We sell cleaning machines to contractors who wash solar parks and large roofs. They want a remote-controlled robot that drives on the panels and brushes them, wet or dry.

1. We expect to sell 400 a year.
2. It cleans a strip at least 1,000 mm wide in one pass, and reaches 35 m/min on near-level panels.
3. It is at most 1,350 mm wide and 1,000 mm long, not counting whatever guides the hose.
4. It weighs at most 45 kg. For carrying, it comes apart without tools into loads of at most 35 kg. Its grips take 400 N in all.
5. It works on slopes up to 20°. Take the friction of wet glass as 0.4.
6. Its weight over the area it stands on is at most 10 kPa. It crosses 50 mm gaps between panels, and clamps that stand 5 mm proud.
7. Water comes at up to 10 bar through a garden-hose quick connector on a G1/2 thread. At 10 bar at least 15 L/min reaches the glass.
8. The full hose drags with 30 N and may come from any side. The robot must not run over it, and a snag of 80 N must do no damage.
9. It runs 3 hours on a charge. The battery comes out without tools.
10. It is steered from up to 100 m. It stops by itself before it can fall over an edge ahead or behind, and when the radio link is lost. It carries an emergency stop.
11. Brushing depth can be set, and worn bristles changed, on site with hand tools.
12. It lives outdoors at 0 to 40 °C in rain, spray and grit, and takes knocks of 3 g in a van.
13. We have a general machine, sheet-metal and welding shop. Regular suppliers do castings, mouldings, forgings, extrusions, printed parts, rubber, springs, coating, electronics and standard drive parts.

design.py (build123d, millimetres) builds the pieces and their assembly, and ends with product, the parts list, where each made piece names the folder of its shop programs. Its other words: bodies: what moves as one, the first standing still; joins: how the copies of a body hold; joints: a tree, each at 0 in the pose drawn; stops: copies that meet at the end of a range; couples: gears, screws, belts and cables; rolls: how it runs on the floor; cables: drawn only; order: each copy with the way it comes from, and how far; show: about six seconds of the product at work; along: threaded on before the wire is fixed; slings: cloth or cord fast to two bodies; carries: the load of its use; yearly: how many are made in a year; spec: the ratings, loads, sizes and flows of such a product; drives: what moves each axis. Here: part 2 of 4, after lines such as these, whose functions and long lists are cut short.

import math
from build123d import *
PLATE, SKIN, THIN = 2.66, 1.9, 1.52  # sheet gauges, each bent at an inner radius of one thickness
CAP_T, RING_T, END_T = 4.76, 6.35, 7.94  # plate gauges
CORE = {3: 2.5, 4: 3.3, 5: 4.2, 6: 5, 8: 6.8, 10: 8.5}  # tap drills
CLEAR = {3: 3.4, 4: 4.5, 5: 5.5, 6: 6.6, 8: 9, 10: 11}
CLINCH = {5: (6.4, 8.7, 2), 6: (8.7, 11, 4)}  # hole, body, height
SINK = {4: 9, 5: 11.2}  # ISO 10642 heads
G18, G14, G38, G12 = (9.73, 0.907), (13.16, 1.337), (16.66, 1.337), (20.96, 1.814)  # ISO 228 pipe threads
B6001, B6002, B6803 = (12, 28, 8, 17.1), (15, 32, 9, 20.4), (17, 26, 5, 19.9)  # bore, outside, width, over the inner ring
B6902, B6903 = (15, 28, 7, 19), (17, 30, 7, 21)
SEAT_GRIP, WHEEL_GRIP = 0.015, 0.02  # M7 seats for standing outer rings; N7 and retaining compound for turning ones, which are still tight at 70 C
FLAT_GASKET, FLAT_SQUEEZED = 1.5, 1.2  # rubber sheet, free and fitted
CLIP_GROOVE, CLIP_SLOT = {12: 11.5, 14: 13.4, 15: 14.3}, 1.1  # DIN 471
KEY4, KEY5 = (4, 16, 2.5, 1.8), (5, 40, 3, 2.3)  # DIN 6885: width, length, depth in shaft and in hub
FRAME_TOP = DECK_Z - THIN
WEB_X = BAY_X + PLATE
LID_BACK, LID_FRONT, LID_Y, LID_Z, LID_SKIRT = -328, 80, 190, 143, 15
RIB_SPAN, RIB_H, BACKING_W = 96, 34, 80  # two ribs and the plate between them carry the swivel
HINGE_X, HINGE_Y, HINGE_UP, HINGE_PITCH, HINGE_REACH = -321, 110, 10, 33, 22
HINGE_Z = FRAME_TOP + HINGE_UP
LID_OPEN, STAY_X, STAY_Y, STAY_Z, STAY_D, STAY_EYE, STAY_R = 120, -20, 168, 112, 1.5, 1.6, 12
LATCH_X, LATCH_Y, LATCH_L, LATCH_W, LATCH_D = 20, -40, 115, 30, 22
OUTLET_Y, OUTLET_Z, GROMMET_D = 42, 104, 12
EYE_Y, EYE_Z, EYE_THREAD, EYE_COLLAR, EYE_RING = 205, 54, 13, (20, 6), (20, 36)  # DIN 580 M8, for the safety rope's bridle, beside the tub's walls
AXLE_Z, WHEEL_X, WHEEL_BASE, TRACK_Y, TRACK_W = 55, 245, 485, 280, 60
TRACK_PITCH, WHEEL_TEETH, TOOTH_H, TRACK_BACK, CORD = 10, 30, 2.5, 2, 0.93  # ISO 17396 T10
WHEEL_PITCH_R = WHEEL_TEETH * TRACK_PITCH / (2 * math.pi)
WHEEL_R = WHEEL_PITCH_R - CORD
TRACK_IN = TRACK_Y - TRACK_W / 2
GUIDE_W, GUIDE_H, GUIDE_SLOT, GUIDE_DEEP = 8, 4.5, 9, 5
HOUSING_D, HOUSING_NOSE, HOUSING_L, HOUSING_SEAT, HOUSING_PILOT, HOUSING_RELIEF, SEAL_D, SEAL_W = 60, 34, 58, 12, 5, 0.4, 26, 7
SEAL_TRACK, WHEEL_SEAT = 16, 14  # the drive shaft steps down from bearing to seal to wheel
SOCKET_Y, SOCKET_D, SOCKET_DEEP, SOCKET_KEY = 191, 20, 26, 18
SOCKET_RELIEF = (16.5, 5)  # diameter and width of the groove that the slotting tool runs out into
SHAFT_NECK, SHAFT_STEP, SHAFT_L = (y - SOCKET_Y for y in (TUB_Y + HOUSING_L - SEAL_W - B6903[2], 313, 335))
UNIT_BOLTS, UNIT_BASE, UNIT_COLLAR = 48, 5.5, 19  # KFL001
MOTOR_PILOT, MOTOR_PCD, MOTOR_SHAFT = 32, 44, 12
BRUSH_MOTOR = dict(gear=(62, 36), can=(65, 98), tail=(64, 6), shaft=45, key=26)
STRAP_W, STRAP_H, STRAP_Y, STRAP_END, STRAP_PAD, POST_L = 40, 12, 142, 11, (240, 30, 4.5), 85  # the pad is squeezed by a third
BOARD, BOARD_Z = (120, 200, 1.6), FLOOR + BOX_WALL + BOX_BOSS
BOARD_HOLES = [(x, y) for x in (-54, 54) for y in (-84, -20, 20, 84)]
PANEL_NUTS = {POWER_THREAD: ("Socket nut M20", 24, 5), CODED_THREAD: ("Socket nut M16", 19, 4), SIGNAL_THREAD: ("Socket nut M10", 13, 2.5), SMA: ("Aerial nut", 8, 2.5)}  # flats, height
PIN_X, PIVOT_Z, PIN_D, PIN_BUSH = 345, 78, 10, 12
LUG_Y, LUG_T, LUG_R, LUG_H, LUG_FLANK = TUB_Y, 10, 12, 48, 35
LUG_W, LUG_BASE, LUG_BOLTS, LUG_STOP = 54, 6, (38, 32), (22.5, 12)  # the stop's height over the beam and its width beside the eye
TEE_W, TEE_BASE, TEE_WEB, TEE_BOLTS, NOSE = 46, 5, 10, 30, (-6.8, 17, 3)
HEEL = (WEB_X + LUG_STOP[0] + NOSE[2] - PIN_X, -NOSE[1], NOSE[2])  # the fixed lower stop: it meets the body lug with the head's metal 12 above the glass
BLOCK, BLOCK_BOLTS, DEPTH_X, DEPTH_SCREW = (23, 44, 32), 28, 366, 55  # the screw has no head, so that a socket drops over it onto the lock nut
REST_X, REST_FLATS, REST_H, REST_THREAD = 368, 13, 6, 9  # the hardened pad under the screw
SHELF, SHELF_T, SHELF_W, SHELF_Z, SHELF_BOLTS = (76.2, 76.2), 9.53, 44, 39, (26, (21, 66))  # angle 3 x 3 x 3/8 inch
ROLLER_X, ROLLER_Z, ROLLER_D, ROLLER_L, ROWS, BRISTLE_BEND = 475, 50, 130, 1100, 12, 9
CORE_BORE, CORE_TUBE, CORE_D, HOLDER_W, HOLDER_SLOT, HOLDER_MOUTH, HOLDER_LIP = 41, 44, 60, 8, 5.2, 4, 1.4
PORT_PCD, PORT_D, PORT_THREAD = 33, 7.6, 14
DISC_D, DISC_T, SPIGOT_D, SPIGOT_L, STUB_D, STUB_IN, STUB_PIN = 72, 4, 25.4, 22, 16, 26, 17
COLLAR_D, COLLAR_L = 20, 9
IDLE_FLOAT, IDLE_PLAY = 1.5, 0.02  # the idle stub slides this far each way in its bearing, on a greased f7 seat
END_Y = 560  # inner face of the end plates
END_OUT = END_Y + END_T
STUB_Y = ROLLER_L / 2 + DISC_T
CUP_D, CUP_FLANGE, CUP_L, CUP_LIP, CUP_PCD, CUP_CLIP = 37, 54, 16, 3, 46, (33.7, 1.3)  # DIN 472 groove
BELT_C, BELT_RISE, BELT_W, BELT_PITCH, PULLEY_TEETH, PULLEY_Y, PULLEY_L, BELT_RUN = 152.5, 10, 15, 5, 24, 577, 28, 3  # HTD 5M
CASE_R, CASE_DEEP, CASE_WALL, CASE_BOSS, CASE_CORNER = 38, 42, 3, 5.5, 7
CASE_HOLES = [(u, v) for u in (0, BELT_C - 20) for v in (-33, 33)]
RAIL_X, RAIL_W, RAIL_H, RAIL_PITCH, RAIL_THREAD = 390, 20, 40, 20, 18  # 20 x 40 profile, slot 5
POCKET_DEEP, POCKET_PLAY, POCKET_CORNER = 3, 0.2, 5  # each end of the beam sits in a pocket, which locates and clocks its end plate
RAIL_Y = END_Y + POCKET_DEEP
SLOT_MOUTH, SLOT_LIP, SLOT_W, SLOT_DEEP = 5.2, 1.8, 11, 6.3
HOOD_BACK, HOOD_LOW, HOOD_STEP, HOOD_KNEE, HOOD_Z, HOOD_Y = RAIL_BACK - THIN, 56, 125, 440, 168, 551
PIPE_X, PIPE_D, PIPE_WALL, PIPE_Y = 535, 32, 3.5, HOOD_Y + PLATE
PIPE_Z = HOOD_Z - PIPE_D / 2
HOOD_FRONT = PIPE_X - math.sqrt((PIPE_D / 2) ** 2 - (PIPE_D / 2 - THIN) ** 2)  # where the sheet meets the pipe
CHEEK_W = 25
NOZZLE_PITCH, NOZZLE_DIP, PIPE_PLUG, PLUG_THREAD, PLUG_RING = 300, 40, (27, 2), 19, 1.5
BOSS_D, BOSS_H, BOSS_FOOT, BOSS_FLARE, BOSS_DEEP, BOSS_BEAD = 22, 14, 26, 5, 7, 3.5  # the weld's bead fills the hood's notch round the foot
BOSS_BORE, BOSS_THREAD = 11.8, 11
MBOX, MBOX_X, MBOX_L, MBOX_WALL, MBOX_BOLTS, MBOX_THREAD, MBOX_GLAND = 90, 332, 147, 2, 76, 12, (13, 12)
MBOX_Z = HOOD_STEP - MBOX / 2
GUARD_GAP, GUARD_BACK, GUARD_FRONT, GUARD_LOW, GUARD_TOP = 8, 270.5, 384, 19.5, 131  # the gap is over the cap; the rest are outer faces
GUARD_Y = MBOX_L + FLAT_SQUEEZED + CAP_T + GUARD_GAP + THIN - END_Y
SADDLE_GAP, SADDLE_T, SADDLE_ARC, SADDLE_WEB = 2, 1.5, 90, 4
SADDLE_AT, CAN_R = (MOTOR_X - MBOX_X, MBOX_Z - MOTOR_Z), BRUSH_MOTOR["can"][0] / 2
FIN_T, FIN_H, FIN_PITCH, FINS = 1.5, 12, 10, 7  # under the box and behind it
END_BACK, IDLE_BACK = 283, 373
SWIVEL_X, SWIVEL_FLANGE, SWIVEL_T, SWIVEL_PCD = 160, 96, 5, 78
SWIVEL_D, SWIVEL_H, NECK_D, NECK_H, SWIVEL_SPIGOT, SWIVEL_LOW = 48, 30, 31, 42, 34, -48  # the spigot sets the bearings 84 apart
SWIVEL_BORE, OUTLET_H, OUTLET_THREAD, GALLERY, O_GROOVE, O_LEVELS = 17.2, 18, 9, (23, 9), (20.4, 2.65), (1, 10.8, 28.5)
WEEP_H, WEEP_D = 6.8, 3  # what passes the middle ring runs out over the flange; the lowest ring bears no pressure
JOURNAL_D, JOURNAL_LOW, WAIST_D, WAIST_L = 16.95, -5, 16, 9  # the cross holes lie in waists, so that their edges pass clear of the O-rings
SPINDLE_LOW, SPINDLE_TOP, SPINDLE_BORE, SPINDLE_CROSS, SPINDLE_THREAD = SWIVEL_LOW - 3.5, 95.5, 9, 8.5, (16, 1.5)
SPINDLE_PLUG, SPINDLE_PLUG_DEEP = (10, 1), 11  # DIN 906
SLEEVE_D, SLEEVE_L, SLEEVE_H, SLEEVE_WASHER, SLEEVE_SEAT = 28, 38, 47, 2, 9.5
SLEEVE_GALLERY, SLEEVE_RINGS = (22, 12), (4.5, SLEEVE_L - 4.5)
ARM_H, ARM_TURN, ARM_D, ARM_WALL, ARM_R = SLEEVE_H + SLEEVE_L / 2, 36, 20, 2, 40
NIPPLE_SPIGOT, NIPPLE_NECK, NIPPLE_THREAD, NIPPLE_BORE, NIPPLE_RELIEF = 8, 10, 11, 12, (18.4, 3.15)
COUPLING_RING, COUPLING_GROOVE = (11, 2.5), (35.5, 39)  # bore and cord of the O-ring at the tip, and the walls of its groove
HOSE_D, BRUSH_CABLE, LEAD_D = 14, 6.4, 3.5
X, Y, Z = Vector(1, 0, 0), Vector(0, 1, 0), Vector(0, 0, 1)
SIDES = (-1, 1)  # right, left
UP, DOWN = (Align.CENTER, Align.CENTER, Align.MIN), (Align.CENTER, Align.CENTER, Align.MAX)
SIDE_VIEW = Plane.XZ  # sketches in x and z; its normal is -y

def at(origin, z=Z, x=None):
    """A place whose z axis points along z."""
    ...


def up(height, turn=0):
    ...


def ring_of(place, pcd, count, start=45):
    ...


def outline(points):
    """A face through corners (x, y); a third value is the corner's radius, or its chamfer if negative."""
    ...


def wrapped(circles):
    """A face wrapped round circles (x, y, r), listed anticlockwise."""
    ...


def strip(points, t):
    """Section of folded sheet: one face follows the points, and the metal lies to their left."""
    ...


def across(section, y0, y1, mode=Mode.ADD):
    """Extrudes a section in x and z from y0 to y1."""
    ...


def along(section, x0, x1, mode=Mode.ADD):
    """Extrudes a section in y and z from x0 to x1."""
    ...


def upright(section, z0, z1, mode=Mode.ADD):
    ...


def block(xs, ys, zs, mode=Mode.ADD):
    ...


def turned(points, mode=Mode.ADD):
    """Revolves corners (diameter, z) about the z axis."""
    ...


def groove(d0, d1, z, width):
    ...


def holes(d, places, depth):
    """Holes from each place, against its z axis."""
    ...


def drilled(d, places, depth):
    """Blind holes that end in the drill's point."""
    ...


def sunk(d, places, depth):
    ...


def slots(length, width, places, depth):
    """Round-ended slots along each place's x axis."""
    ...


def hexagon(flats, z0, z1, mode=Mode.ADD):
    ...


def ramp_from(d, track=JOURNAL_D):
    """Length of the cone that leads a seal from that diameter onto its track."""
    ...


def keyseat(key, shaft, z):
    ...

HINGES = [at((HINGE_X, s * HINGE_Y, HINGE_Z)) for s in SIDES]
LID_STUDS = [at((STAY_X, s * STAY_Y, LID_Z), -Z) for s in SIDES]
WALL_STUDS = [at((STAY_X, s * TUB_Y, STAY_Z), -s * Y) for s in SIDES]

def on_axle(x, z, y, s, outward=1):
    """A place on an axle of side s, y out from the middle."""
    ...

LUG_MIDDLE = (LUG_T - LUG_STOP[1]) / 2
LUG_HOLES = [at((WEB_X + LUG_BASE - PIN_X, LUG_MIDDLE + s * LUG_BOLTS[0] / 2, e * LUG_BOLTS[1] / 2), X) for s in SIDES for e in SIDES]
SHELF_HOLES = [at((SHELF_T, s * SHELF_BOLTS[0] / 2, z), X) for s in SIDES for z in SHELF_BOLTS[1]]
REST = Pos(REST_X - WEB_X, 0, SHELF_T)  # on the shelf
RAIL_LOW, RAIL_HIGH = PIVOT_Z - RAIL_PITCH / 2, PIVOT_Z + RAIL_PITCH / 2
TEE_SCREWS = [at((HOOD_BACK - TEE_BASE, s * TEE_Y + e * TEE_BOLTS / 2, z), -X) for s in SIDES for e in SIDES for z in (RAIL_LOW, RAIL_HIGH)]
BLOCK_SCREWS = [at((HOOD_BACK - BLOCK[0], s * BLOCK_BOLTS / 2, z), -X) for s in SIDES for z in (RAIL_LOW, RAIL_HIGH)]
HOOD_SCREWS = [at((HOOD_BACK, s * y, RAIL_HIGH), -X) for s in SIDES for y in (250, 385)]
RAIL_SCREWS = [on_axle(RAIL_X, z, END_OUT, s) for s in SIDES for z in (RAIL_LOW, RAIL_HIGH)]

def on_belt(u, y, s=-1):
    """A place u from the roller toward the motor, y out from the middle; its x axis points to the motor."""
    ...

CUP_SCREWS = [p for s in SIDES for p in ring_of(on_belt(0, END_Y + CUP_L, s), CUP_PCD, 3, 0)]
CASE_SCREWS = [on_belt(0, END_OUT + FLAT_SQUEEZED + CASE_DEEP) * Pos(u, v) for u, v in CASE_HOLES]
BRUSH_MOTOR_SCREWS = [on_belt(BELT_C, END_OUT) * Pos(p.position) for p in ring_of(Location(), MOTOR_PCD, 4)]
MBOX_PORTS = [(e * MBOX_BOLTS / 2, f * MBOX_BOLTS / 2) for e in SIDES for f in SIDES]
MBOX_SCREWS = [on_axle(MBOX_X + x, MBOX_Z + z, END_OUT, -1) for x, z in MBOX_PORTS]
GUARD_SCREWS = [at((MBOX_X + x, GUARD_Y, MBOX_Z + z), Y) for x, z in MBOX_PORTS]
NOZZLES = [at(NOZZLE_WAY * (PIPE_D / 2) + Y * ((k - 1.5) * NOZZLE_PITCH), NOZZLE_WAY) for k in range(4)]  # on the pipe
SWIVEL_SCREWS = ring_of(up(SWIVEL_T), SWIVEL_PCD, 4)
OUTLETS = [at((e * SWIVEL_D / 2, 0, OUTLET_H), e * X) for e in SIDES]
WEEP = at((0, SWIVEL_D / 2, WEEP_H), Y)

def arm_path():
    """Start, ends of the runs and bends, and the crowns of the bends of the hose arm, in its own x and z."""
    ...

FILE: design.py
def make_drive_shaft():  # bearing and seal pass clear over the wheel's seat, its grooves and its keyseat; a cone leads the lip onto its track
    d, end, wheel, ring = WHEEL_SEAT, B6001[0], TRACK_IN - SOCKET_Y, SHAFT_NECK + B6903[2]
    track = ring + SEAL_W + 1
    with BuildPart() as shaft:
        turned([(MOTOR_SHAFT, 0, -0.5), (SOCKET_D, 0, -0.5), (SOCKET_D, SHAFT_NECK, -0.3), (B6903[0], SHAFT_NECK), (B6903[0], ring - 0.8), (SEAL_TRACK, ring), (SEAL_TRACK, track),
                (d, track + ramp_from(d, SEAL_TRACK)), (d, SHAFT_STEP, -0.5), (end, SHAFT_STEP), (end, SHAFT_L, -0.8), (0, SHAFT_L), (0, 1), (MOTOR_SHAFT, 1)])
        drilled(MOTOR_SHAFT, [at((0, 0, 0), -Z)], SOCKET_DEEP)
        groove(0, SOCKET_RELIEF[0], SOCKET_KEY, SOCKET_RELIEF[1])
        block((0, MOTOR_SHAFT / 2 + KEY4[3]), (-KEY4[0] / 2, KEY4[0] / 2), (0, SOCKET_KEY), Mode.SUBTRACT)
        for z in (wheel - CLIP_SLOT, wheel + TRACK_W):
            groove(CLIP_GROOVE[d], d, z, CLIP_SLOT)
        keyseat(KEY5, d, wheel + TRACK_W / 2)
    return shaft.part


# ================================================================ head mount
def lug_section():
    """Foot, cheek, and the step beside it that the head lug's nose and heel meet; x is measured from the pin."""
    back, left, right = WEB_X - PIN_X, LUG_MIDDLE + LUG_W / 2, LUG_MIDDLE - LUG_W / 2
    foot, stop, tip = back + LUG_BASE, back + LUG_STOP[0], LUG_R + 1
    return outline([(back, right, 0.5), (foot, right, 0.5), (foot, -LUG_STOP[1], 2), (stop, -LUG_STOP[1], 0.5), (stop, 0, 1), (tip, 0), (tip, LUG_T), (foot, LUG_T, 2), (foot, left, 0.5),
                    (back, left, 0.5)])


def lug_profile():
    flank = math.radians(LUG_FLANK)
    apex, knee, back = LUG_R / math.sin(flank), WEB_X + LUG_STOP[0] - PIN_X - 2, WEB_X - PIN_X - 1
    h = (apex - knee) * math.tan(flank)
    return outline([(apex, 0, LUG_R), (knee, h), (back, h), (back, -h), (knee, -h)])


def make_body_lug():
    with BuildPart() as lug:
        upright(lug_section(), -LUG_H / 2, LUG_H / 2)
        across(lug_profile(), -LUG_W, LUG_W, Mode.INTERSECT)
        holes(PIN_D, [at((0, LUG_T, 0), Y)], LUG_T)
        holes(CLEAR[6], LUG_HOLES, LUG_BASE)
    return lug.part


def make_depth_shelf():
    reach, height = SHELF
    with BuildPart() as shelf:
        across(outline([(0, 0), (reach, 0), (reach, SHELF_T), (SHELF_T, SHELF_T), (SHELF_T, height), (0, height)]), -SHELF_W / 2, SHELF_W / 2)
        holes(CLEAR[5], SHELF_HOLES, SHELF_T)
        holes(6, [REST], SHELF_T)
    return shelf.part


def tee_section():
    foot, w, t, tip = HOOD_BACK - PIN_X, TEE_W / 2, TEE_WEB / 2, HEEL[0] - HEEL[2] - 1
    return outline([(foot, -w, 0.5), (foot, w, 0.5), (foot - TEE_BASE, w, 0.5), (foot - TEE_BASE, t, 2), (tip, t), (tip, -t), (foot - TEE_BASE, -t, 2), (foot - TEE_BASE, -w, 0.5)])


def tee_profile():
    x, h = HOOD_BACK - PIN_X, RAIL_H / 2
    return wrapped([HEEL, (x + 10, 5 - h, 5), (x + 10, h - 5, 5), NOSE])


def make_head_lug():
    with BuildPart() as lug:
        upright(tee_section(), -RAIL_H / 2, RAIL_H / 2)
        across(tee_profile(), -TEE_W, TEE_W, Mode.INTERSECT)
        holes(PIN_BUSH, [at((0, TEE_WEB / 2, 0), Y)], TEE_WEB)
        holes(CLEAR[5], [at((HOOD_BACK - PIN_X, s * TEE_BOLTS / 2, e * RAIL_PITCH / 2), X) for s in SIDES for e in SIDES], TEE_BASE)
    return lug.part


BLOCK_HOLES = [at((0, s * BLOCK_BOLTS / 2, e * RAIL_PITCH / 2), X) for s in SIDES for e in SIDES]


def make_depth_block():
    with BuildPart() as piece:
        block((-BLOCK[0], 0), (-BLOCK[1] / 2, BLOCK[1] / 2), (-BLOCK[2] / 2, BLOCK[2] / 2))
        holes(CLEAR[5], BLOCK_HOLES, BLOCK[0])
        holes(8, [Pos(DEPTH_X - HOOD_BACK, 0, BLOCK[2] / 2)], BLOCK[2] / 2)
        holes(CLEAR[8], [Pos(DEPTH_X - HOOD_BACK, 0, 0)], BLOCK[2] / 2)
    return piece.part


# ================================================================ head
def rail_section():
    m, w = SLOT_MOUTH / 2, SLOT_W / 2
    half = [(m, 1), (m, -SLOT_LIP), (w, -SLOT_LIP), (w, -3.4), (m, -SLOT_DEEP)]
    slot = outline(half + [(-x, y) for x, y in half[::-1]])
    with BuildSketch() as section:
        RectangleRounded(RAIL_W, RAIL_H, 1.5)
        for e in SIDES:
            add(Pos(0, e * RAIL_H / 2) * Rot(0, 0, 90 - 90 * e) * slot, mode=Mode.SUBTRACT)
            for f in SIDES:
                add(Pos(e * RAIL_W / 2, f * RAIL_PITCH / 2) * Rot(0, 0, -90 * e) * slot, mode=Mode.SUBTRACT)
        add(outline([(-8, -2.7), (-5.5, -2.7), (-2.5, -6), (2.5, -6), (5.5, -2.7), (8, -2.7), (8, 2.7), (5.5, 2.7), (2.5, 6), (-2.5, 6), (-5.5, 2.7), (-8, 2.7)]), mode=Mode.SUBTRACT)
        with GridLocations(0, RAIL_PITCH, 1, 2):
            Circle(CORE[5] / 2, mode=Mode.SUBTRACT)
    return section.sketch


def rail_ends():
    return [at((0, f * RAIL_PITCH / 2, e * RAIL_Y), e * Z) for e in SIDES for f in SIDES]


def make_head_beam():
    with BuildPart() as beam:
        extrude(rail_section(), amount=RAIL_Y, both=True)
        holes(5, rail_ends(), RAIL_THREAD)
    return beam.part


def make_hood():
    foot = HOOD_KNEE - (HOOD_Z - HOOD_STEP)
    with BuildPart() as hood:
        across(strip([(HOOD_FRONT, HOOD_Z), (HOOD_KNEE, HOOD_Z), (foot, HOOD_STEP), (HOOD_BACK, HOOD_STEP), (HOOD_BACK, HOOD_LOW)], THIN), -HOOD_Y, HOOD_Y)
        holes(BOSS_FOOT + 2 * BOSS_BEAD, [Pos(PIPE_X, 0, HOOD_Z)], THIN)
        holes(CLEAR[5], TEE_SCREWS + BLOCK_SCREWS + HOOD_SCREWS, BLOCK[0] + THIN)
    return hood.part


def make_hood_cheek():
    low = HOOD_Z - CHEEK_W
    with BuildPart() as cheek:
        extrude(outline([(HOOD_FRONT, HOOD_Z), (HOOD_KNEE, HOOD_Z, 2 * THIN), (HOOD_KNEE - 47, HOOD_Z - 47, 1), (HOOD_KNEE - 12, low - 39, 1), (HOOD_KNEE - 12, low - 31, 2), (HOOD_KNEE + 19, low, 2),
                         (HOOD_FRONT, low)]), amount=PLATE)
        holes(PIPE_D, [Pos(PIPE_X, PIPE_Z, PLATE)], PLATE)
    return cheek.part


def pipe_ends():
    return [at((0, s * PIPE_Y, 0), s * Y) for s in SIDES]


def make_spray_pipe():
    with BuildPart() as pipe:
        with BuildSketch(SIDE_VIEW):
            Circle(PIPE_D / 2)
            Circle(PIPE_D / 2 - PIPE_WALL, mode=Mode.SUBTRACT)
        extrude(amount=PIPE_Y, both=True)
        holes(PIPE_PLUG[0], pipe_ends(), PLUG_THREAD)
        holes(G18[0], NOZZLES, PIPE_D / 2)
        holes(BOSS_BORE, [up(PIPE_D / 2)], PIPE_D / 2)
    return pipe.part


def boss_blank():
    with BuildPart() as blank:
        turned([(BOSS_BORE, -BOSS_DEEP), (BOSS_FOOT, -BOSS_DEEP), (BOSS_FOOT, 0), (BOSS_D, BOSS_FLARE), (BOSS_D, BOSS_H, -1), (BOSS_BORE, BOSS_H)])
    return blank.part


def make_inlet_boss():  # saddled on the pipe and lined up on a mandrel; it is welded all round and tested at 15 bar before the hood goes on
    with BuildPart() as boss:
        add(boss_blank())
        holes(PIPE_D, [at((0, BOSS_FOOT, -PIPE_D / 2), Y)], 2 * BOSS_FOOT)
        holes(G14[0], [up(BOSS_H)], BOSS_THREAD)
    return boss.part


def pocket_outline(s):
    """The beam's pocket, on the inner face of the end plate of side s."""
    return on_axle(RAIL_X, PIVOT_Z, END_Y, s, -1) * Wire.make_rect(RAIL_W + POCKET_PLAY, RAIL_H + POCKET_PLAY)


def pocket_corners(s):
    return [on_axle(RAIL_X + e * (RAIL_W / 2 - 1), PIVOT_Z + f * (RAIL_H / 2 - 1), END_Y, s, -1) for e in SIDES for f in SIDES]


def end_plate(corners, s):
    """An end plate in x and z, with its bearing seat and the beam's pocket and holes; s is its side."""
    with BuildPart() as plate:
        across(wrapped(corners), *sorted((s * END_Y, s * END_OUT)))
        holes(CUP_D, [on_belt(0, END_OUT, s)], END_T)
        holes(4, CUP_SCREWS, CUP_L)
        extrude(Face(pocket_outline(s)), amount=POCKET_DEEP, dir=s * Y, mode=Mode.SUBTRACT)
        holes(POCKET_CORNER, pocket_corners(s), POCKET_DEEP)
        holes(CLEAR[5], RAIL_SCREWS, END_T)
    return plate.part


def make_drive_end_plate():
    corners = [(ROLLER_X, ROLLER_Z, CASE_R), (HOOD_BACK, HOOD_STEP - 8, 8), (END_BACK + 4, HOOD_STEP - 4, 4), (END_BACK + 6, MBOX_Z - MBOX / 2 + 4, 6)]
    with BuildPart() as plate:
        add(end_plate(corners, -1))
        slots(MOTOR_PILOT + 0.4 + BELT_RUN, MOTOR_PILOT + 0.4, [on_belt(BELT_C, END_OUT)], END_T)
        slots(CLEAR[5] + BELT_RUN, CLEAR[5], BRUSH_MOTOR_SCREWS, END_T)
        holes(CLEAR[5], MBOX_SCREWS, END_T)
        holes(4, CASE_SCREWS, CASE_DEEP + FLAT_SQUEEZED + END_T)
    return plate.part


def make_idle_end_plate():
    with BuildPart() as plate:
        add(end_plate([(ROLLER_X, ROLLER_Z, CASE_R), (IDLE_BACK + 8, PIVOT_Z + RAIL_H / 2, 8), (IDLE_BACK + 8, PIVOT_Z - RAIL_H / 2, 8)], 1))
    return plate.part


def case_outline():
    return wrapped([(0, 0, CASE_R), (BELT_C, 0, CASE_R)])


def case_room():
    with BuildSketch() as room:
        add(wrapped([(0, 0, CASE_R - CASE_WALL), (BELT_C, 0, CASE_R - CASE_WALL)]))
        with Locations(*CASE_HOLES):
            Circle(CASE_BOSS, mode=Mode.SUBTRACT)
        fillet([v for v in room.vertices() if any(abs(math.dist((v.X, v.Y), h) - CASE_BOSS) < 0.01 and abs(v.Y) > abs(h[1]) + 1 for h in CASE_HOLES)], CASE_CORNER)
    return room.sketch


def make_belt_case():
    with BuildPart() as case:
        extrude(case_outline(), amount=CASE_DEEP)
        chamfer(case.faces().sort_by(Axis.Z)[-1].edges(), 1)
        extrude(case_room(), amount=CASE_DEEP - CASE_WALL, mode=Mode.SUBTRACT)
        holes(CLEAR[4], [Pos(u, v, CASE_DEEP) for u, v in CASE_HOLES], CASE_DEEP)
    return case.part


def make_case_gasket():
    with BuildPart() as gasket:
        extrude(case_outline(), amount=FLAT_GASKET)
        extrude(case_room(), amount=FLAT_GASKET, mode=Mode.SUBTRACT)
        holes(CLEAR[4], [Pos(u, v, FLAT_GASKET) for u, v in CASE_HOLES], FLAT_GASKET)
    return gasket.part


def saddle(inner, t):
    """An arc of that thickness about the origin, centred on the y axis."""
    with BuildSketch() as arc:
        Circle(inner + t)
        Circle(inner, mode=Mode.SUBTRACT)
        reach = MBOX * math.tan(math.radians(SADDLE_ARC / 2))
        add(outline([(0, 0), (reach, MBOX), (-reach, MBOX)]), mode=Mode.INTERSECT)
    return arc.sketch


def motor_box_section():
    """x is forward and y downward."""
    (x0, y0), r, wall = SADDLE_AT, CAN_R + SADDLE_GAP, MBOX / 2 - MBOX_WALL
    with BuildSketch() as section:
        RectangleRounded(MBOX, MBOX, 2)
        Rectangle(2 * wall, 2 * wall, mode=Mode.SUBTRACT)
        for x, y in MBOX_PORTS:  # a screw port in each corner
            with Locations((x * 1.02, y * 1.02)):
                RectangleRounded(10, 10, 2)
        with Locations(*MBOX_PORTS):
            Circle(CORE[5] / 2, mode=Mode.SUBTRACT)
        for e in SIDES:  # over and under the motor, which stays free to slide along the belt
            add(Location((x0, y0), 90 - 90 * e) * saddle(r, SADDLE_T))
            root = y0 + e * (r + SADDLE_T / 2)
            with Locations((x0, (root + e * wall) / 2)):
                Rectangle(SADDLE_WEB, wall - e * root)
        with Locations((0, (MBOX + FIN_H) / 2)), GridLocations(FIN_PITCH, 0, FINS, 1):
            Rectangle(FIN_T, FIN_H)
        with Locations((-(MBOX + FIN_H) / 2, 0)), GridLocations(0, FIN_PITCH, 1, FINS):
            Rectangle(FIN_H, FIN_T)
    return section.sketch


def motor_box_ends():
    return [at((x, y, z), way) for z, way in ((0, -Z), (MBOX_L, Z)) for x, y in MBOX_PORTS]


def make_motor_box():
    with BuildPart() as box:
        extrude(motor_box_section(), amount=MBOX_L)
        holes(5, motor_box_ends(), MBOX_THREAD)
    return box.part


def make_motor_box_gasket():
    with BuildPart() as gasket:
        with BuildSketch():
            RectangleRounded(MBOX, MBOX, 2)
            Circle(MBOX / 2 - MBOX_WALL - 1, mode=Mode.SUBTRACT)
            with Locations(*MBOX_PORTS):
                Circle(CLEAR[5] / 2, mode=Mode.SUBTRACT)
        extrude(amount=FLAT_GASKET)
    return gasket.part


def make_motor_box_cap():
    with BuildPart() as cap:
        with BuildSketch():
            RectangleRounded(MBOX, MBOX, 2)
        extrude(amount=CAP_T)
        holes(CLEAR[5], [Pos(x, y, CAP_T) for x, y in MBOX_PORTS], CAP_T)
        holes(12, [Pos(MBOX_GLAND[0], -MBOX_GLAND[1], CAP_T)], CAP_T)
    return cap.part


def make_motor_box_guard():  # keeps hands off the hot box; its slots are too narrow for a finger
    end, rows = GUARD_Y - 3 * THIN, [GUARD_Y - 25 - 10 * k for k in range(14)]
    with BuildPart() as guard:
        across(strip([(GUARD_FRONT, GUARD_TOP), (GUARD_BACK, GUARD_TOP), (GUARD_BACK, GUARD_LOW), (GUARD_FRONT, GUARD_LOW)], THIN), 1 - END_Y, end)
        upright(strip([(MBOX_X + MBOX / 2 - 1, GUARD_Y), (GUARD_BACK, GUARD_Y), (GUARD_BACK, end - THIN)], THIN), GUARD_LOW + 3 * THIN, GUARD_TOP - 3 * THIN)
        slots(MBOX, 4, [at((MBOX_X, y, GUARD_TOP)) for y in rows], GUARD_TOP - GUARD_LOW)
        slots(MBOX - 10, 4, [at((GUARD_BACK, y, MBOX_Z - 5), -X, Z) for y in rows], THIN)
        holes(CLEAR[5], GUARD_SCREWS, THIN)
        holes(19, [at((MBOX_X + MBOX_GLAND[0], GUARD_Y, MBOX_Z + MBOX_GLAND[1]), Y)], THIN)  # it passes over the gland
        block((HOOD_BACK - 5.5, HOOD_BACK), (GUARD_Y - THIN, GUARD_Y), (RAIL_HIGH - 8, RAIL_HIGH + 8), Mode.SUBTRACT)  # and past a hood screw
    return guard.part


def core_section():
    r, R, w, s, m = CORE_TUBE / 2, CORE_D / 2, HOLDER_W / 2, HOLDER_SLOT / 2, HOLDER_MOUTH / 2
    half = [(r - 1, w), (R, w, 0.5), (R, m), (R - HOLDER_LIP, m), (R - HOLDER_LIP, s), (r, s)]
    with BuildSketch() as section:
        Circle(r)
        with PolarLocations(0, ROWS):
            add(outline(half + [(p[0], -p[1], *p[2:]) for p in half[::-1]]))
        Circle(CORE_BORE / 2, mode=Mode.SUBTRACT)
        with PolarLocations(PORT_PCD / 2, 4, 45):  # screw ports, open toward the axis; their lips centre the hubs
            Circle(PORT_D / 2)
            add(outline([(0, -PORT_D / 2), (4.2, -5), (4.2, 5), (0, PORT_D / 2)]))
            Circle(CORE[4] / 2, mode=Mode.SUBTRACT)
            Rectangle(PORT_D, 1.7, align=(Align.MAX, Align.CENTER), mode=Mode.SUBTRACT)
    return section.sketch


def core_ends():
    return [p for e in SIDES for p in ring_of(at((0, 0, e * ROLLER_L / 2), e * Z), PORT_PCD, 4)]


def make_roller_core():
    with BuildPart() as core:
        extrude(core_section(), amount=ROLLER_L / 2, both=True)
        holes(4, core_ends(), PORT_THREAD)
    return core.part


def make_roller_hub():
    with BuildPart() as hub:
        turned([(STUB_D, -SPIGOT_L), (SPIGOT_D, -SPIGOT_L, -1), (SPIGOT_D, 0), (DISC_D, 0, -0.5), (DISC_D, DISC_T, -0.5), (STUB_D, DISC_T, -0.6)])
        sunk(4, ring_of(up(DISC_T), PORT_PCD, 4), DISC_T)
        holes(4, [at((SPIGOT_D / 2, 0, DISC_T - STUB_PIN), X)], SPIGOT_D)
    return hub.part


def stub(collar, end):
    """A stub shaft from the roller hub's outer face, with the length of its collar and the corners beyond it."""
    d = STUB_D + 0.03
    with BuildPart() as shaft:
        turned([(0, -STUB_IN), (d, -STUB_IN, -0.8), (d, 0), (COLLAR_D, 0), (COLLAR_D, collar, -0.3), (end[0][0], collar), *end, (0, end[-1][1])])
        holes(4, [at((COLLAR_D / 2, 0, -STUB_PIN), X)], COLLAR_D)
    return shaft.part

def make_drive_stub():
    step = PULLEY_Y - STUB_Y
    with BuildPart() as shaft:
        add(stub(COLLAR_L, [(B6002[0], step, -0.5), (MOTOR_SHAFT, step), (MOTOR_SHAFT, step + PULLEY_L, -0.8)]))
        groove(CLIP_GROOVE[B6002[0]], B6002[0], COLLAR_L + B6002[2], CLIP_SLOT)
        keyseat(KEY4, MOTOR_SHAFT, END_Y + BRUSH_MOTOR["key"] - STUB_Y)
    return shaft.part


def make_idle_stub():  # to change the strips, the idle end plate slides off it with its bearing, and the hub is unscrewed
    return stub(COLLAR_L - IDLE_FLOAT, [(B6002[0] - IDLE_PLAY, END_Y + CUP_L - STUB_Y, -0.8)])


def make_bearing_housing():
    d, seat, spigot = B6002[1] - SEAT_GRIP, CUP_LIP + B6002[2], CUP_D - 0.04
    with BuildPart() as cup:
        turned([(COLLAR_D + 1, 0), (spigot, 0, -0.5), (spigot, END_T), (CUP_FLANGE, END_T), (CUP_FLANGE, CUP_L, -0.5), (d, CUP_L, -0.5), (d, CUP_LIP), (d - 5, CUP_LIP), (d - 5, CUP_LIP - 0.6),
                (COLLAR_D + 1, CUP_LIP - 0.6)])
        groove(d - 1, CUP_CLIP[0], seat, CUP_CLIP[1])
        holes(CLEAR[4], ring_of(up(CUP_L), CUP_PCD, 3, 0), CUP_L - END_T)
    return cup.part


# ================================================================ swivel and arm
def make_swivel_body():
    upper, lower = B6803[1] - SEAT_GRIP, B6902[1] - SEAT_GRIP
    low, high = SWIVEL_LOW + B6902[2], NECK_H - B6803[2]
    with BuildPart() as body:
        turned([(lower, SWIVEL_LOW, -0.4), (SWIVEL_SPIGOT, SWIVEL_LOW, -0.8), (SWIVEL_SPIGOT, 0), (SWIVEL_FLANGE, 0), (SWIVEL_FLANGE, SWIVEL_T, -1), (SWIVEL_D, SWIVEL_T), (SWIVEL_D, SWIVEL_H, -1),
                (NECK_D, SWIVEL_H), (NECK_D, NECK_H, -0.5), (upper, NECK_H, -0.4), (upper, high), (upper - 3, high), (upper - 3, high - 0.6), (SWIVEL_BORE, high - 0.6, -0.5),
                (SWIVEL_BORE, JOURNAL_LOW, -0.5), (lower - 3, JOURNAL_LOW), (lower - 3, low), (lower, low)])
        groove(0, GALLERY[0], OUTLET_H - GALLERY[1] / 2, GALLERY[1])
        for z in (*O_LEVELS, WEEP_H):
            groove(0, O_GROOVE[0], z - O_GROOVE[1] / 2, O_GROOVE[1])
        holes(WEEP_D, [WEEP], SWIVEL_D / 2)
        holes(G38[0], OUTLETS, OUTLET_THREAD)
        holes(15, OUTLETS, OUTLET_THREAD + 2.2)
        holes(9, OUTLETS, SWIVEL_D / 2)
        holes(CLEAR[5], SWIVEL_SCREWS, SWIVEL_T)
    return body.part


def make_swivel_gasket():
    with BuildPart() as gasket:
        Cylinder(SWIVEL_FLANGE / 2 - 1, FLAT_GASKET, align=UP)
        holes(SWIVEL_SPIGOT + 0.6, [up(FLAT_GASKET)], FLAT_GASKET)
        holes(CLEAR[5], SWIVEL_SCREWS, SWIVEL_T)
    return gasket.part


def make_swivel_ring():  # the backing plate, welded in between the cover's ribs and then tapped
    with BuildPart() as ring:
        Box(RIB_SPAN, BACKING_W, RING_T, align=DOWN)
        holes(SWIVEL_SPIGOT + 0.6, [up(0)], RING_T)
        holes(5, SWIVEL_SCREWS, SWIVEL_T + RING_T)
    return ring.part


SPINDLE_RELIEF = (14, SLEEVE_H + SLEEVE_L - 0.5, 2.65)  # diameter, height, width
SPINDLE_PORTS = [at((0, JOURNAL_D / 2, z), Y) for z in (OUTLET_H, ARM_H)]  # across the arm, where they weaken the spindle least


def waist(z):
    """Corners of the waist round the cross hole at that height."""
    low, high = z - WAIST_L / 2, z + WAIST_L / 2
    return [(JOURNAL_D, low - ramp_from(WAIST_D)), (WAIST_D, low), (WAIST_D, high), (JOURNAL_D, high + ramp_from(WAIST_D))]


def make_swivel_spindle():  # it steps down from the upper bearing, so that each seat passes freely through what lies above it
    d, tail, seat, m = B6803[0], B6902[0], SLEEVE_H - SLEEVE_WASHER, SPINDLE_THREAD[0]
    low, high = JOURNAL_LOW - ramp_from(tail), NECK_H - B6803[2] - 0.5
    with BuildPart() as spindle:
        turned([(0, SPINDLE_LOW), (tail, SPINDLE_LOW, -0.8), (tail, low), (JOURNAL_D, JOURNAL_LOW), (JOURNAL_D, high - 1), (d, high), (d, NECK_H), (d + 2.5, NECK_H),
                (d + 2.5, NECK_H + 0.8), (SLEEVE_D - 2, NECK_H + 0.8), (SLEEVE_D - 2, seat), (JOURNAL_D, seat), (JOURNAL_D, SPINDLE_RELIEF[1] - ramp_from(m)), (m, SPINDLE_RELIEF[1]),
                (m, SPINDLE_TOP, -1), (0, SPINDLE_TOP)])
        for z in (OUTLET_H, ARM_H):
            turned(waist(z), Mode.SUBTRACT)
        groove(SPINDLE_RELIEF[0], d, *SPINDLE_RELIEF[1:])
        groove(CLIP_GROOVE[tail], tail, SWIVEL_LOW - CLIP_SLOT, CLIP_SLOT)
        drilled(SPINDLE_BORE, [up(SPINDLE_TOP)], SPINDLE_TOP - OUTLET_H + 2)
        holes(SPINDLE_PLUG[0], [up(SPINDLE_TOP)], SPINDLE_PLUG_DEEP)
        holes(SPINDLE_CROSS, SPINDLE_PORTS, d)
    return spindle.part


def make_arm_sleeve(spare=0):
    """Its bore is reamed and grooved once the arm is welded in; spare is what the bore keeps a side until then."""
    bore, lead, mouth = B6803[0] - 2 * spare, 0.5 + spare, at((SLEEVE_D / 2, 0, SLEEVE_L / 2), X)
    with BuildPart() as sleeve:
        turned([(bore, 0, -lead), (SLEEVE_D, 0, -0.5), (SLEEVE_D, SLEEVE_L, -0.5), (bore, SLEEVE_L, -lead)])
        groove(0, SLEEVE_GALLERY[0], (SLEEVE_L - SLEEVE_GALLERY[1]) / 2, SLEEVE_GALLERY[1])
        for z in SLEEVE_RINGS:
            groove(0, O_GROOVE[0], z - O_GROOVE[1] / 2, O_GROOVE[1])
        holes(ARM_D + 0.5, [mouth], SLEEVE_D / 2 - SLEEVE_SEAT)
        holes(12, [mouth], SLEEVE_D / 2)
    return sleeve.part


def make_hose_arm():
    points, crowns, _ = arm_path()
    with BuildPart() as arm:
        with BuildLine() as path:
            for k in range(3):
                Line(points[2 * k], points[2 * k + 1])
            for k in range(2):
                ThreePointArc(points[2 * k + 1], crowns[k], points[2 * k + 2])
        with BuildSketch(Plane.YZ.offset(SLEEVE_SEAT)):
            Circle(ARM_D / 2)
            Circle(ARM_D / 2 - ARM_WALL, mode=Mode.SUBTRACT)
        sweep(path=path.wire())
    return arm.part


def make_arm_nipple():
    d, end = ARM_D - 2 * ARM_WALL - 0.2, NIPPLE_NECK + NIPPLE_THREAD
    with BuildPart() as nipple:
        turned([(NIPPLE_BORE, -NIPPLE_SPIGOT), (d, -NIPPLE_SPIGOT, -0.5), (d, 0), (ARM_D, 0), (ARM_D, NIPPLE_NECK), (G12[0], NIPPLE_NECK), (G12[0], end, -1.2), (NIPPLE_BORE, end)])
        groove(NIPPLE_RELIEF[0], ARM_D + 1, NIPPLE_NECK - NIPPLE_RELIEF[1], NIPPLE_RELIEF[1])
    return nipple.part


def make_controller_board():
    with BuildPart() as board:
        with BuildSketch():
            Rectangle(*BOARD[:2])
            with Locations(*BOARD_HOLES):
                Circle(1.6, mode=Mode.SUBTRACT)
        extrude(amount=BOARD[2])
    return board.part


# ================================================================ bought: fasteners
SOCKET = {4: (7, 3), 5: (8.5, 4), 6: (10, 5), 8: (13, 6), 10: (16, 8)}  # head, key
SPANNER = {4: (7, 3.2, 2.8), 5: (8, 4.7, 3.5), 6: (10, 5.2, 4), 8: (13, 6.8, 5.3), 10: (16, 8.4, 6.4)}  # flats, nut, bolt head


def shank(d, length):
    return [(0, -length), (d, -length, -min(0.12 * d, 0.6))]


def make_cap_screw(d, length):
    head, key = SOCKET[d]
    with BuildPart() as screw:
        turned([*shank(d, length), (d, 0), (head, 0), (head, d, -0.1 * d), (0, d)])
        hexagon(key, 0.45 * d, d, Mode.SUBTRACT)
    return screw.part


def make_button_screw(d, length):
    with BuildPart() as screw:
        turned([*shank(d, length), (d, 0), (1.9 * d, 0), (1.9 * d, 0.08 * d), (1.72 * d, 0.22 * d), (1.3 * d, 0.43 * d), (0.76 * d, 0.55 * d), (0, 0.55 * d)])
        hexagon(0.6 * d, 0.15 * d, d, Mode.SUBTRACT)
    return screw.part


def make_sunk_screw(d, length):
    with BuildPart() as screw:
        turned([*shank(d, length), (d, (d - SINK[d]) / 2), (SINK[d], 0), (0, 0)])
        hexagon(d / 2 + 0.5, -0.44 * d, 0, Mode.SUBTRACT)
    return screw.part


def make_pan_screw():
    with BuildPart() as screw:
        turned([*shank(3, 6), (3, 0), (5.6, 0), (5.6, 1.1), (3.2, 2.4), (0, 2.4)])
        block((-1.5, 1.5), (-0.35, 0.35), (1, 3), Mode.SUBTRACT)
        block((-0.35, 0.35), (-1.5, 1.5), (1, 3), Mode.SUBTRACT)
    return screw.part


def make_set_screw(d, length):
    with BuildPart() as screw:
        turned([*shank(d, length), (d, 0), (0, 0)])
        hexagon(d / 2, -0.4 * d, 0, Mode.SUBTRACT)
    return screw.part


def crowned_hexagon(flats, z0, z1):
    """A hexagon with turned corners; the first feature of its piece."""
    crown = min(0.07 * flats, 0.35 * (z1 - z0))
    hexagon(flats, z0, z1)
    turned([(0, z0), (1.16 * flats, z0, -crown), (1.16 * flats, z1, -crown), (0, z1)], Mode.INTERSECT)


def make_hex_bolt(d, length):
    with BuildPart() as bolt:
        crowned_hexagon(SPANNER[d][0], 0, SPANNER[d][2])
        turned([*shank(d, length), (d, 0), (0, 0)])
    return bolt.part


def make_nut(d, flats=None, height=None):
    flats, height = (flats, height) if flats else SPANNER[d][:2]
    with BuildPart() as nut:
        crowned_hexagon(flats, 0, height)
        holes(d, [up(height)], height)
    return nut.part


def make_socket_nut(thread):
    return make_nut(thread[0], *PANEL_NUTS[thread][1:])


def make_washer(bore, outside, t):
    with BuildPart() as washer:
        turned([(bore, 0), (outside, 0), (outside, t), (bore, t)])
    return washer.part


def make_clinch_nut(d):
    hole, body, height = CLINCH[d]
    with BuildPart() as nut:
        turned([(d, -0.9), (hole, -0.9), (hole, 0), (body, 0), (body, height), (d, height)])
    return nut.part


def make_clinch_stud():
    with BuildPart() as stud:
        turned([(0, 0), (4, 0), (4, 8, -0.45), (0, 8)])
    return stud.part


def make_strap_post():
    with BuildPart() as post:
        hexagon(8, 0, POST_L)
        turned([*shank(5, 8), (5, 0), (0, 0)])
        holes(5, [up(POST_L)], 12)
    return post.part


def make_star_knob():
    with BuildPart() as knob:
        turned([*shank(5, 10), (5, 0), (12, 0), (12, 8), (25, 8, 1), (25, 16, 2), (0, 16)])
        holes(7, ring_of(up(16), 27, 7), 8)
    return knob.part


def make_rest_pad():
    with BuildPart() as pad:
        crowned_hexagon(REST_FLATS, 0, REST_H)
        turned([*shank(6, REST_THREAD), (6, 0), (0, 0)])
    return pad.part


def make_rope_eye():
    (collar, h), (inner, outer) = EYE_COLLAR, EYE_RING
    with BuildPart() as eye:
        turned([*shank(8, EYE_THREAD), (8, 0), (collar, 0), (collar, h / 2), (3, h), (0, h)])
        with Locations(at((0, 0, outer / 2), Y)):
            Torus((outer + inner) / 4, (outer - inner) / 4)
    return eye.part


def make_slot_nut():
    with BuildPart() as nut:
        along(outline([(-4, 0), (-4, -3.7, -1.3), (4, -3.7, -1.3), (4, 0), (2.4, 0), (2.4, 0.8), (-2.4, 0.8), (-2.4, 0)]), -4, 7.5)
        with Locations((5.9, 0, -3.5)):
            Sphere(1)  # sprung ball
        holes(5, [up(1)], 5)
    return nut.part


def make_key(key):
    with BuildPart() as piece:
        with BuildSketch():
            SlotOverall(key[1], key[0])
        extrude(amount=key[0])
    return piece.part


def make_circlip(d):
    r = CLIP_GROOVE[d] / 2
    with BuildPart() as clip:
        with BuildSketch():
            with Locations((0, 0.4)):
                Circle(r + 1.7)
            with Locations((-3.35, -r - 0.6), (3.35, -r - 0.6)):
                Circle(2)
                Circle(0.85, mode=Mode.SUBTRACT)
            Circle(r, mode=Mode.SUBTRACT)
            Rectangle(3.3, d, align=(Align.CENTER, Align.MAX), mode=Mode.SUBTRACT)
        extrude(amount=1)
    return clip.part


def make_bore_circlip():
    r = CUP_CLIP[0] / 2
    with BuildPart() as clip:
        with BuildSketch():
            Circle(r)
            with Locations((0, -0.6)):
                Circle(r - 2.6, mode=Mode.SUBTRACT)
            with Locations((-5.6, 3.9 - r), (5.6, 3.9 - r)):
                Circle(2.4)
                Circle(1.25, mode=Mode.SUBTRACT)
            Rectangle(6.6, 2 * r, align=(Align.CENTER, Align.MAX), mode=Mode.SUBTRACT)
        extrude(amount=1.2)
    return clip.part


def make_spring_pin():
    with BuildPart() as pin:
        turned([(2.4, -12), (4, -12, -0.4), (4, 12, -0.4), (2.4, 12)])
        block((0, 2), (-0.2, 0.2), (-12, 12), Mode.SUBTRACT)
    return pin.part


PIN_L, PIN_HOLE, RING_R = 30, 25.5, 10


def make_head_pin():
    with BuildPart() as pin:
        turned([(0, -PIN_L), (PIN_D - 0.05, -PIN_L, -1.5), (PIN_D - 0.05, 0), (18, 0), (18, 4, -1), (0, 4)])
        holes(3.2, [at((PIN_D / 2, 0, -PIN_HOLE), X)], PIN_D)
    return pin.part


def make_ring_cotter():
    with BuildPart() as cotter:
        with BuildSketch():
            Circle(RING_R + 0.7)
            Circle(RING_R - 0.7, mode=Mode.SUBTRACT)
            Rectangle(2 * RING_R, 1.4)
        extrude(amount=0.7, both=True)
    return cotter.part


def make_o_ring(bore=B6803[0], cord=2):
    with BuildPart() as ring:
        Torus((bore + cord) / 2, cord / 2)
    return ring.part


# ================================================================ bought: bearings and seals
def make_inner_ring(size):
    with BuildPart() as ring:
        turned([(size[0], 0, -0.3), (size[3], 0), (size[3], size[2]), (size[0], size[2], -0.3)])
    return ring.part


def make_outer_ring(size):
    with BuildPart() as ring:
        turned([(size[3] + 0.6, 0), (size[1], 0, -0.3), (size[1], size[2], -0.3), (size[3] + 0.6, size[2])])
    return ring.part


def make_flange_unit():
    with BuildPart() as unit:
        extrude(wrapped([(-UNIT_BOLTS / 2, 0, 7.5), (0, 0, 18)]), amount=UNIT_BASE)
        extrude(wrapped([(0, 0, 18), (UNIT_BOLTS / 2, 0, 7.5)]), amount=UNIT_BASE)
        turned([(0, 0), (32, 0), (32, 11.5, 2), (0, 11.5)])
        holes(UNIT_COLLAR + 0.2, [up(12)], 12)
        holes(7, [Pos(e * UNIT_BOLTS / 2, 0, UNIT_BASE) for e in SIDES], UNIT_BASE)
    return unit.part


UNIT_GRUBS = [up(14, turn) * at((B6001[0] / 2 + 4, 0, 0), X) for turn in (-120, 120)]


def make_flange_unit_ring():
    with BuildPart() as ring:
        turned([(B6001[0], 1), (UNIT_COLLAR, 1), (UNIT_COLLAR, 17, -0.5), (B6001[0], 17)])
        holes(4, UNIT_GRUBS, 5)
    return ring.part


def make_bush(bore, outside, length, flange, t):
    with BuildPart() as bush:
        turned([(bore, t - length), (outside, t - length, -0.5), (outside, 0), (flange, 0), (flange, t), (bore, t)])
    return bush.part


def make_shaft_seal():
    d = SEAL_TRACK
    with BuildPart() as seal:
        turned([(d, 0.3), (d + 3, 0), (SEAL_D, 0, -0.4), (SEAL_D, SEAL_W, -0.4), (SEAL_D - 2.6, SEAL_W), (SEAL_D - 3, 2), (d + 4.2, 2), (d + 5, 6), (d + 3.2, 6.6), (d, 5), (d + 2.8, 2), (d, 0.7)])
    return seal.part


def make_v_ring():
    h = END_Y - STUB_Y + 0.3  # the lip presses on the bearing housing
    with BuildPart() as ring:
        turned([(COLLAR_D - 0.8, 0), (COLLAR_D + 7, 0), (COLLAR_D + 7, 3.4), (COLLAR_D + 3, 3.6), (COLLAR_D + 9, h - 0.8), (COLLAR_D + 8.5, h), (COLLAR_D + 7.5, h), (COLLAR_D - 0.8, 4.4)])
    return ring.part


def make_grommet():
    with BuildPart() as grommet:
        turned([(LEAD_D, 1.4), (LEAD_D, 2), (16, 2, 1), (16, 0), (GROMMET_D, 0), (GROMMET_D, -PLATE), (14.5, -PLATE), (11.5, -PLATE - 2.5), (8, -PLATE - 2.5), (8, 1.4)])
    return grommet.part


# ================================================================ bought: drives
def make_gearmotor(size):
    """Gearbox, motor and tail (brake and encoder, or end shield) behind the face at z = 0."""
    (gear, a), (can, b), (tail, c) = size["gear"], size["can"], size["tail"]
    with BuildPart() as motor:
        turned([(0, -a - b - c), (tail, -a - b - c, 2), (tail, -a - b, -0.4), (can - 2, -a - b), (can, -a - b + 1), (can, -a - 1), (can - 4, -a), (gear, -a, -0.4), (gear, 0, -0.4), (MOTOR_PILOT - 0.04, 0),
                (MOTOR_PILOT - 0.04, 6, -0.5), (0, 6)])
        holes(MOTOR_SHAFT + 0.2, [up(6)], 16)
        holes(5, ring_of(up(0), MOTOR_PCD, 4), 12)
    return motor.part


def make_gearmotor_shaft(size):
    with BuildPart() as shaft:
        turned([(0, -10), (MOTOR_SHAFT - 0.02, -10), (MOTOR_SHAFT - 0.02, size["shaft"], -0.5), (0, size["shaft"])])
        keyseat(KEY4, MOTOR_SHAFT, size["key"])
    return shaft.part


def make_saddle_filler():
    with BuildPart() as filler:
        extrude(saddle(CAN_R, SADDLE_GAP), amount=BRUSH_MOTOR["can"][1] / 2 - 1, both=True)
    return filler.part


def make_seam_filler():
    with BuildPart() as filler:
        block((MBOX_X + MBOX / 2, HOOD_BACK), (-HOOD_Y, MBOX_L - END_Y), (HOOD_LOW, HOOD_STEP - 2 * THIN))
    return filler.part


def on_loop(s, h, r, run):
    """The point s along a belt, anticlockwise from the start of its lower run, and h outside its pitch line; the wheels, of pitch radius r, lie at x = 0 and x = run."""
    half = run + math.pi * r
    s %= 2 * half
    t = max(s % half - run, 0) / r
    x, y = min(s % half, run) + (r + h) * math.sin(t), -(r + h) * math.cos(t)
    return (x, y) if s < half else (run - x, -y)


def toothed_loop(tooth, pitch, r, run):
    count = round(2 * (run + math.pi * r) / pitch)
    return outline([on_loop((k + 0.5) * pitch + u, h, r, run) for k in range(count) for u, h in [(-u, h) for u, h in tooth[::-1]] + tooth])


def plain_loop(r, run):
    return wrapped([(0, 0, r), (run, 0, r)])


def make_track_belt():
    run, w = WHEEL_BASE, TRACK_W / 2
    with BuildPart() as belt:
        upright(plain_loop(WHEEL_R + TRACK_BACK, run), -w, w)
        upright(toothed_loop([(1.75, -CORD - TOOTH_H), (2.65, -CORD + 0.08)], TRACK_PITCH, WHEEL_PITCH_R, run), -w, w, Mode.SUBTRACT)
        upright(plain_loop(WHEEL_R + 1, run) - plain_loop(WHEEL_R - GUIDE_H, run), -GUIDE_W / 2, GUIDE_W / 2)
    return belt.part


def make_track_tread():
    run, w, out = WHEEL_BASE, TRACK_W / 2, AXLE_Z - WHEEL_PITCH_R
    with BuildPart() as tread:
        upright(toothed_loop([(2.6, out - 0.05), (3.6, out - 2.5)], TRACK_PITCH, WHEEL_PITCH_R, run), -w, w)
        upright(plain_loop(WHEEL_R + TRACK_BACK, run), -w, w, Mode.SUBTRACT)
    return tread.part


PULLEY_R, PULLEY_HUB = PULLEY_TEETH * BELT_PITCH / math.tau, 8


def make_brush_belt():
    with BuildPart() as belt:
        upright(plain_loop(PULLEY_R + 1.17, BELT_C), -BELT_W / 2, BELT_W / 2)
        upright(toothed_loop([(0.6, -2.5), (1.3, -1.7), (1.55, -0.5)], BELT_PITCH, PULLEY_R, BELT_C), -BELT_W / 2, BELT_W / 2, Mode.SUBTRACT)
    return belt.part


def make_pulley():
    tip = PULLEY_R - 0.57
    with BuildPart() as pulley:
        with BuildSketch(Plane.XY.offset(PULLEY_HUB)):
            Circle(tip)
            with PolarLocations(tip, PULLEY_TEETH):
                add(outline([(0.3, 1.7), (-2.16, 1.5, 1.3), (-2.16, -1.5, 1.3), (0.3, -1.7)]), mode=Mode.SUBTRACT)
        extrude(amount=PULLEY_L - PULLEY_HUB)
        Cylinder(13.5, PULLEY_HUB, align=UP)
        with Locations(up(PULLEY_HUB), up(PULLEY_L - 1.5)):
            Cylinder(21, 1.5, align=UP)
        holes(MOTOR_SHAFT, [up(PULLEY_L)], PULLEY_L)
        block((0, MOTOR_SHAFT / 2 + KEY4[3]), (-KEY4[0] / 2, KEY4[0] / 2), (0, PULLEY_L), Mode.SUBTRACT)
        holes(5, [at((13.5, 0, PULLEY_HUB / 2), X)], 7)
    return pulley.part


def make_brush_strip(hang=180):
    """Filament folded over a wire and crimped in a steel channel; x is measured from the roller's axis.
    hang is the row's angle from straight down: bristles that reach the glass bend forward on it."""
    foot, lip, root, waist, tip = CORE_TUBE / 2, CORE_D / 2 - HOLDER_LIP, CORE_D / 2 + 0.5, ROLLER_Z - BRISTLE_BEND, ROLLER_D / 2
    polar = lambda r, a: (r * math.cos(math.radians(a)), r * math.sin(math.radians(a)))
    tufts = [((waist, a - 1.5), (tip - 8, a - 1.3), (tip, a - 1.1), (tip, a + 1.1), (tip - 8, a + 1.3)) for a in (-9, -4.5, 0, 4.5, 9)]
    fan = [polar(r, a * (0.5 + 0.5 * (r - root) / (tip - root))) for r, a in (*sum(tufts, ()), (waist, 10.5))]
    s, m = HOLDER_SLOT / 2 - 0.1, HOLDER_MOUTH / 2 - 0.1
    down, ahead = Vector(polar(1, -hang)), Vector(polar(1, 90 - hang))
    raised = lambda p: max(p.dot(down) - ROLLER_Z + BRISTLE_BEND, 0) * (tip - ROLLER_Z) / (tip - ROLLER_Z + BRISTLE_BEND)
    bent = [tuple(p + (ahead - down) * raised(p))[:2] for p in map(Vector, fan)]
    with BuildPart() as brush:
        upright(outline([(foot, -s), (lip - 0.1, -s), (lip - 0.1, -m), (root, -m), *bent, (root, m), (lip - 0.1, m), (lip - 0.1, s), (foot, s)]), -ROLLER_L / 2, ROLLER_L / 2)
    return brush.part


# ================================================================ bought: fittings
def collet_seat(mouth):
    holes(HOSE_D + 0.2, [mouth], 13)
    holes(HOSE_D + 2, [mouth], 3)
    holes(HOSE_D + 3.4, [mouth * up(-3)], 2)


def make_push_fitting():
    with BuildPart() as fitting:
        crowned_hexagon(21, 0, 9)
        turned([(0, -8), (G38[0], -8, -0.8), (G38[0], 0), (20, 0), (20, 14, -0.6), (0, 14)])
        holes(10, [up(14)], 22)
        collet_seat(up(14))
    return fitting.part


def make_release_collar():
    with BuildPart() as collar:
        turned([(HOSE_D + 0.2, -5), (HOSE_D + 3.4, -5), (HOSE_D + 3.4, -3), (HOSE_D + 2, -3), (HOSE_D + 2, 0), (HOSE_D + 4, 0), (HOSE_D + 4, 1), (24, 1), (24, 4.5, 1.2), (HOSE_D + 0.2, 4.5)])
    return collar.part


def make_blanking_plug():
    with BuildPart() as plug:
        turned([(0, -17), (HOSE_D + 0.2, -17, -0.6), (HOSE_D + 0.2, 1, -0.6), (0, 1)])
    return plug.part


ELBOW_H, ELBOW_L = 15, 42


def make_elbow():
    out = at((0, 0, ELBOW_H), -X)
    with BuildPart() as elbow:
        turned([(0, -8), (G14[0], -8, -0.8), (G14[0], 0), (17, 0), (17, ELBOW_H), (0, ELBOW_H)])
        with Locations(out):
            Sphere(8.5)
            Cylinder(8.4, ELBOW_L - 14, align=UP)
        with BuildSketch(Plane(out * up(ELBOW_L - 17))):
            RegularPolygon(10.5, 6, major_radius=False)
        extrude(amount=9)
        with Locations(out * up(ELBOW_L)):
            Cylinder(10, 9, align=DOWN)
        holes(9, [up(ELBOW_H + 4)], ELBOW_H + 12)
        holes(9, [out * up(ELBOW_L)], ELBOW_L)
        collet_seat(out * up(ELBOW_L))
    return elbow.part


def make_nozzle():
    with BuildPart() as nozzle:
        crowned_hexagon(13, 0, 9)
        turned([(0, -6), (G18[0], -6, -0.6), (G18[0], 0), (10, 0), (10, 13, 2), (0, 13)])
        holes(5, [at((0, 0, -6), -Z)], 15)
        holes(1.8, [up(13)], 5)
        block((-0.6, 0.6), (-6, 6), (11, 13), Mode.SUBTRACT)  # the slit spreads the jet along the roller
    return nozzle.part


def make_pipe_plug():
    with BuildPart() as plug:
        turned([(0, -16), (PIPE_PLUG[0], -16, -1.1), (PIPE_PLUG[0], 0), (PIPE_D, 0), (PIPE_D, 4, -0.6), (0, 4)])
        hexagon(12, -5, 4, Mode.SUBTRACT)
    return plug.part


def make_spindle_plug():
    with BuildPart() as plug:
        turned([*shank(SPINDLE_PLUG[0], 8), (SPINDLE_PLUG[0], 0), (0, 0)])
        hexagon(5, -4, 0, Mode.SUBTRACT)
    return plug.part


def make_cap_nut():
    with BuildPart() as nut:
        crowned_hexagon(24, 0, 12.5)
        holes(SPINDLE_THREAD[0], [at((0, 0, 0), -Z)], 10.5)
    return nut.part


def make_hose_coupling():
    (near, far), root = COUPLING_GROOVE, COUPLING_RING[0] + 0.4
    with BuildPart() as coupling:
        turned([(G12[0], 0), (27, 0, -0.8), (27, 4), (24, 4), (24, 6), (28, 6, -0.6), (28, 14, -1.5), (20, 14), (20, 18), (14, 20), (14, 23), (17, 23), (17, 26), (15.8, 27), (15.8, near), (root, near),
                (root, far), (15.8, far), (15.8, 41, -1), (9, 41), (9, NIPPLE_THREAD), (G12[0], NIPPLE_THREAD)])
    return coupling.part


def make_hinge_base():
    with BuildPart() as base:
        for s in SIDES:
            across(outline([(-4, -HINGE_UP), (4, -HINGE_UP), (4, 4, 3.9), (-4, 4, 3.9)]), *sorted((s * 11, s * 22)))
        holes(4, [at((0, s * HINGE_PITCH / 2, -HINGE_UP), -Z) for s in SIDES], 6.5)
        with Locations(at((0, 0, 0), Y)):
            Cylinder(1.5, 24)
    return base.part


def make_hinge_leaf():
    top = LID_Z - THIN - HINGE_Z
    with BuildPart() as leaf:
        across(wrapped([(0, 0, 4), (9, top - 2, 2), (2, top - 2, 2)]), -10.8, 10.8)
        block((7, HINGE_REACH + 7), (-23, 23), (top - 2, top))
        holes(3.1, [at((0, 11, 0), Y)], 22)
        holes(CLEAR[4], [Pos(HINGE_REACH, s * HINGE_PITCH / 2, top) for s in SIDES], 2)
    return leaf.part


def make_lid_stay(k):
    """A cord between two eyes, lying in a loop under the shut lid; it comes taut when the lid is open."""
    eyes = [LID_STUDS[k] * up(THIN + STAY_EYE / 2), WALL_STUDS[k] * up(PLATE + STAY_EYE / 2)]
    a, b = (e.position for e in eyes)
    pivot = HINGES[k].position
    taut = (pivot + (a - pivot).rotate(Axis.Y, -LID_OPEN) - b).length
    run = (taut - (a - b).length + (4 - math.pi) * STAY_R) / 2
    with BuildPart() as stay:
        with BuildLine() as path:
            FilletPolyline(a, a - X * run, b - X * run, b, radius=STAY_R)
        with BuildSketch(Plane(a, z_dir=-X)):
            Circle(STAY_D / 2)
        sweep(path=path.line)
        with Locations(*eyes):
            Cylinder(5, STAY_EYE)
            Cylinder(2.15, STAY_EYE, mode=Mode.SUBTRACT)
    return stay.part


CAM_L, CAM_DEEP = 43, LID_Z - FRAME_TOP + PLATE
LATCH_END = LATCH_L - LATCH_W
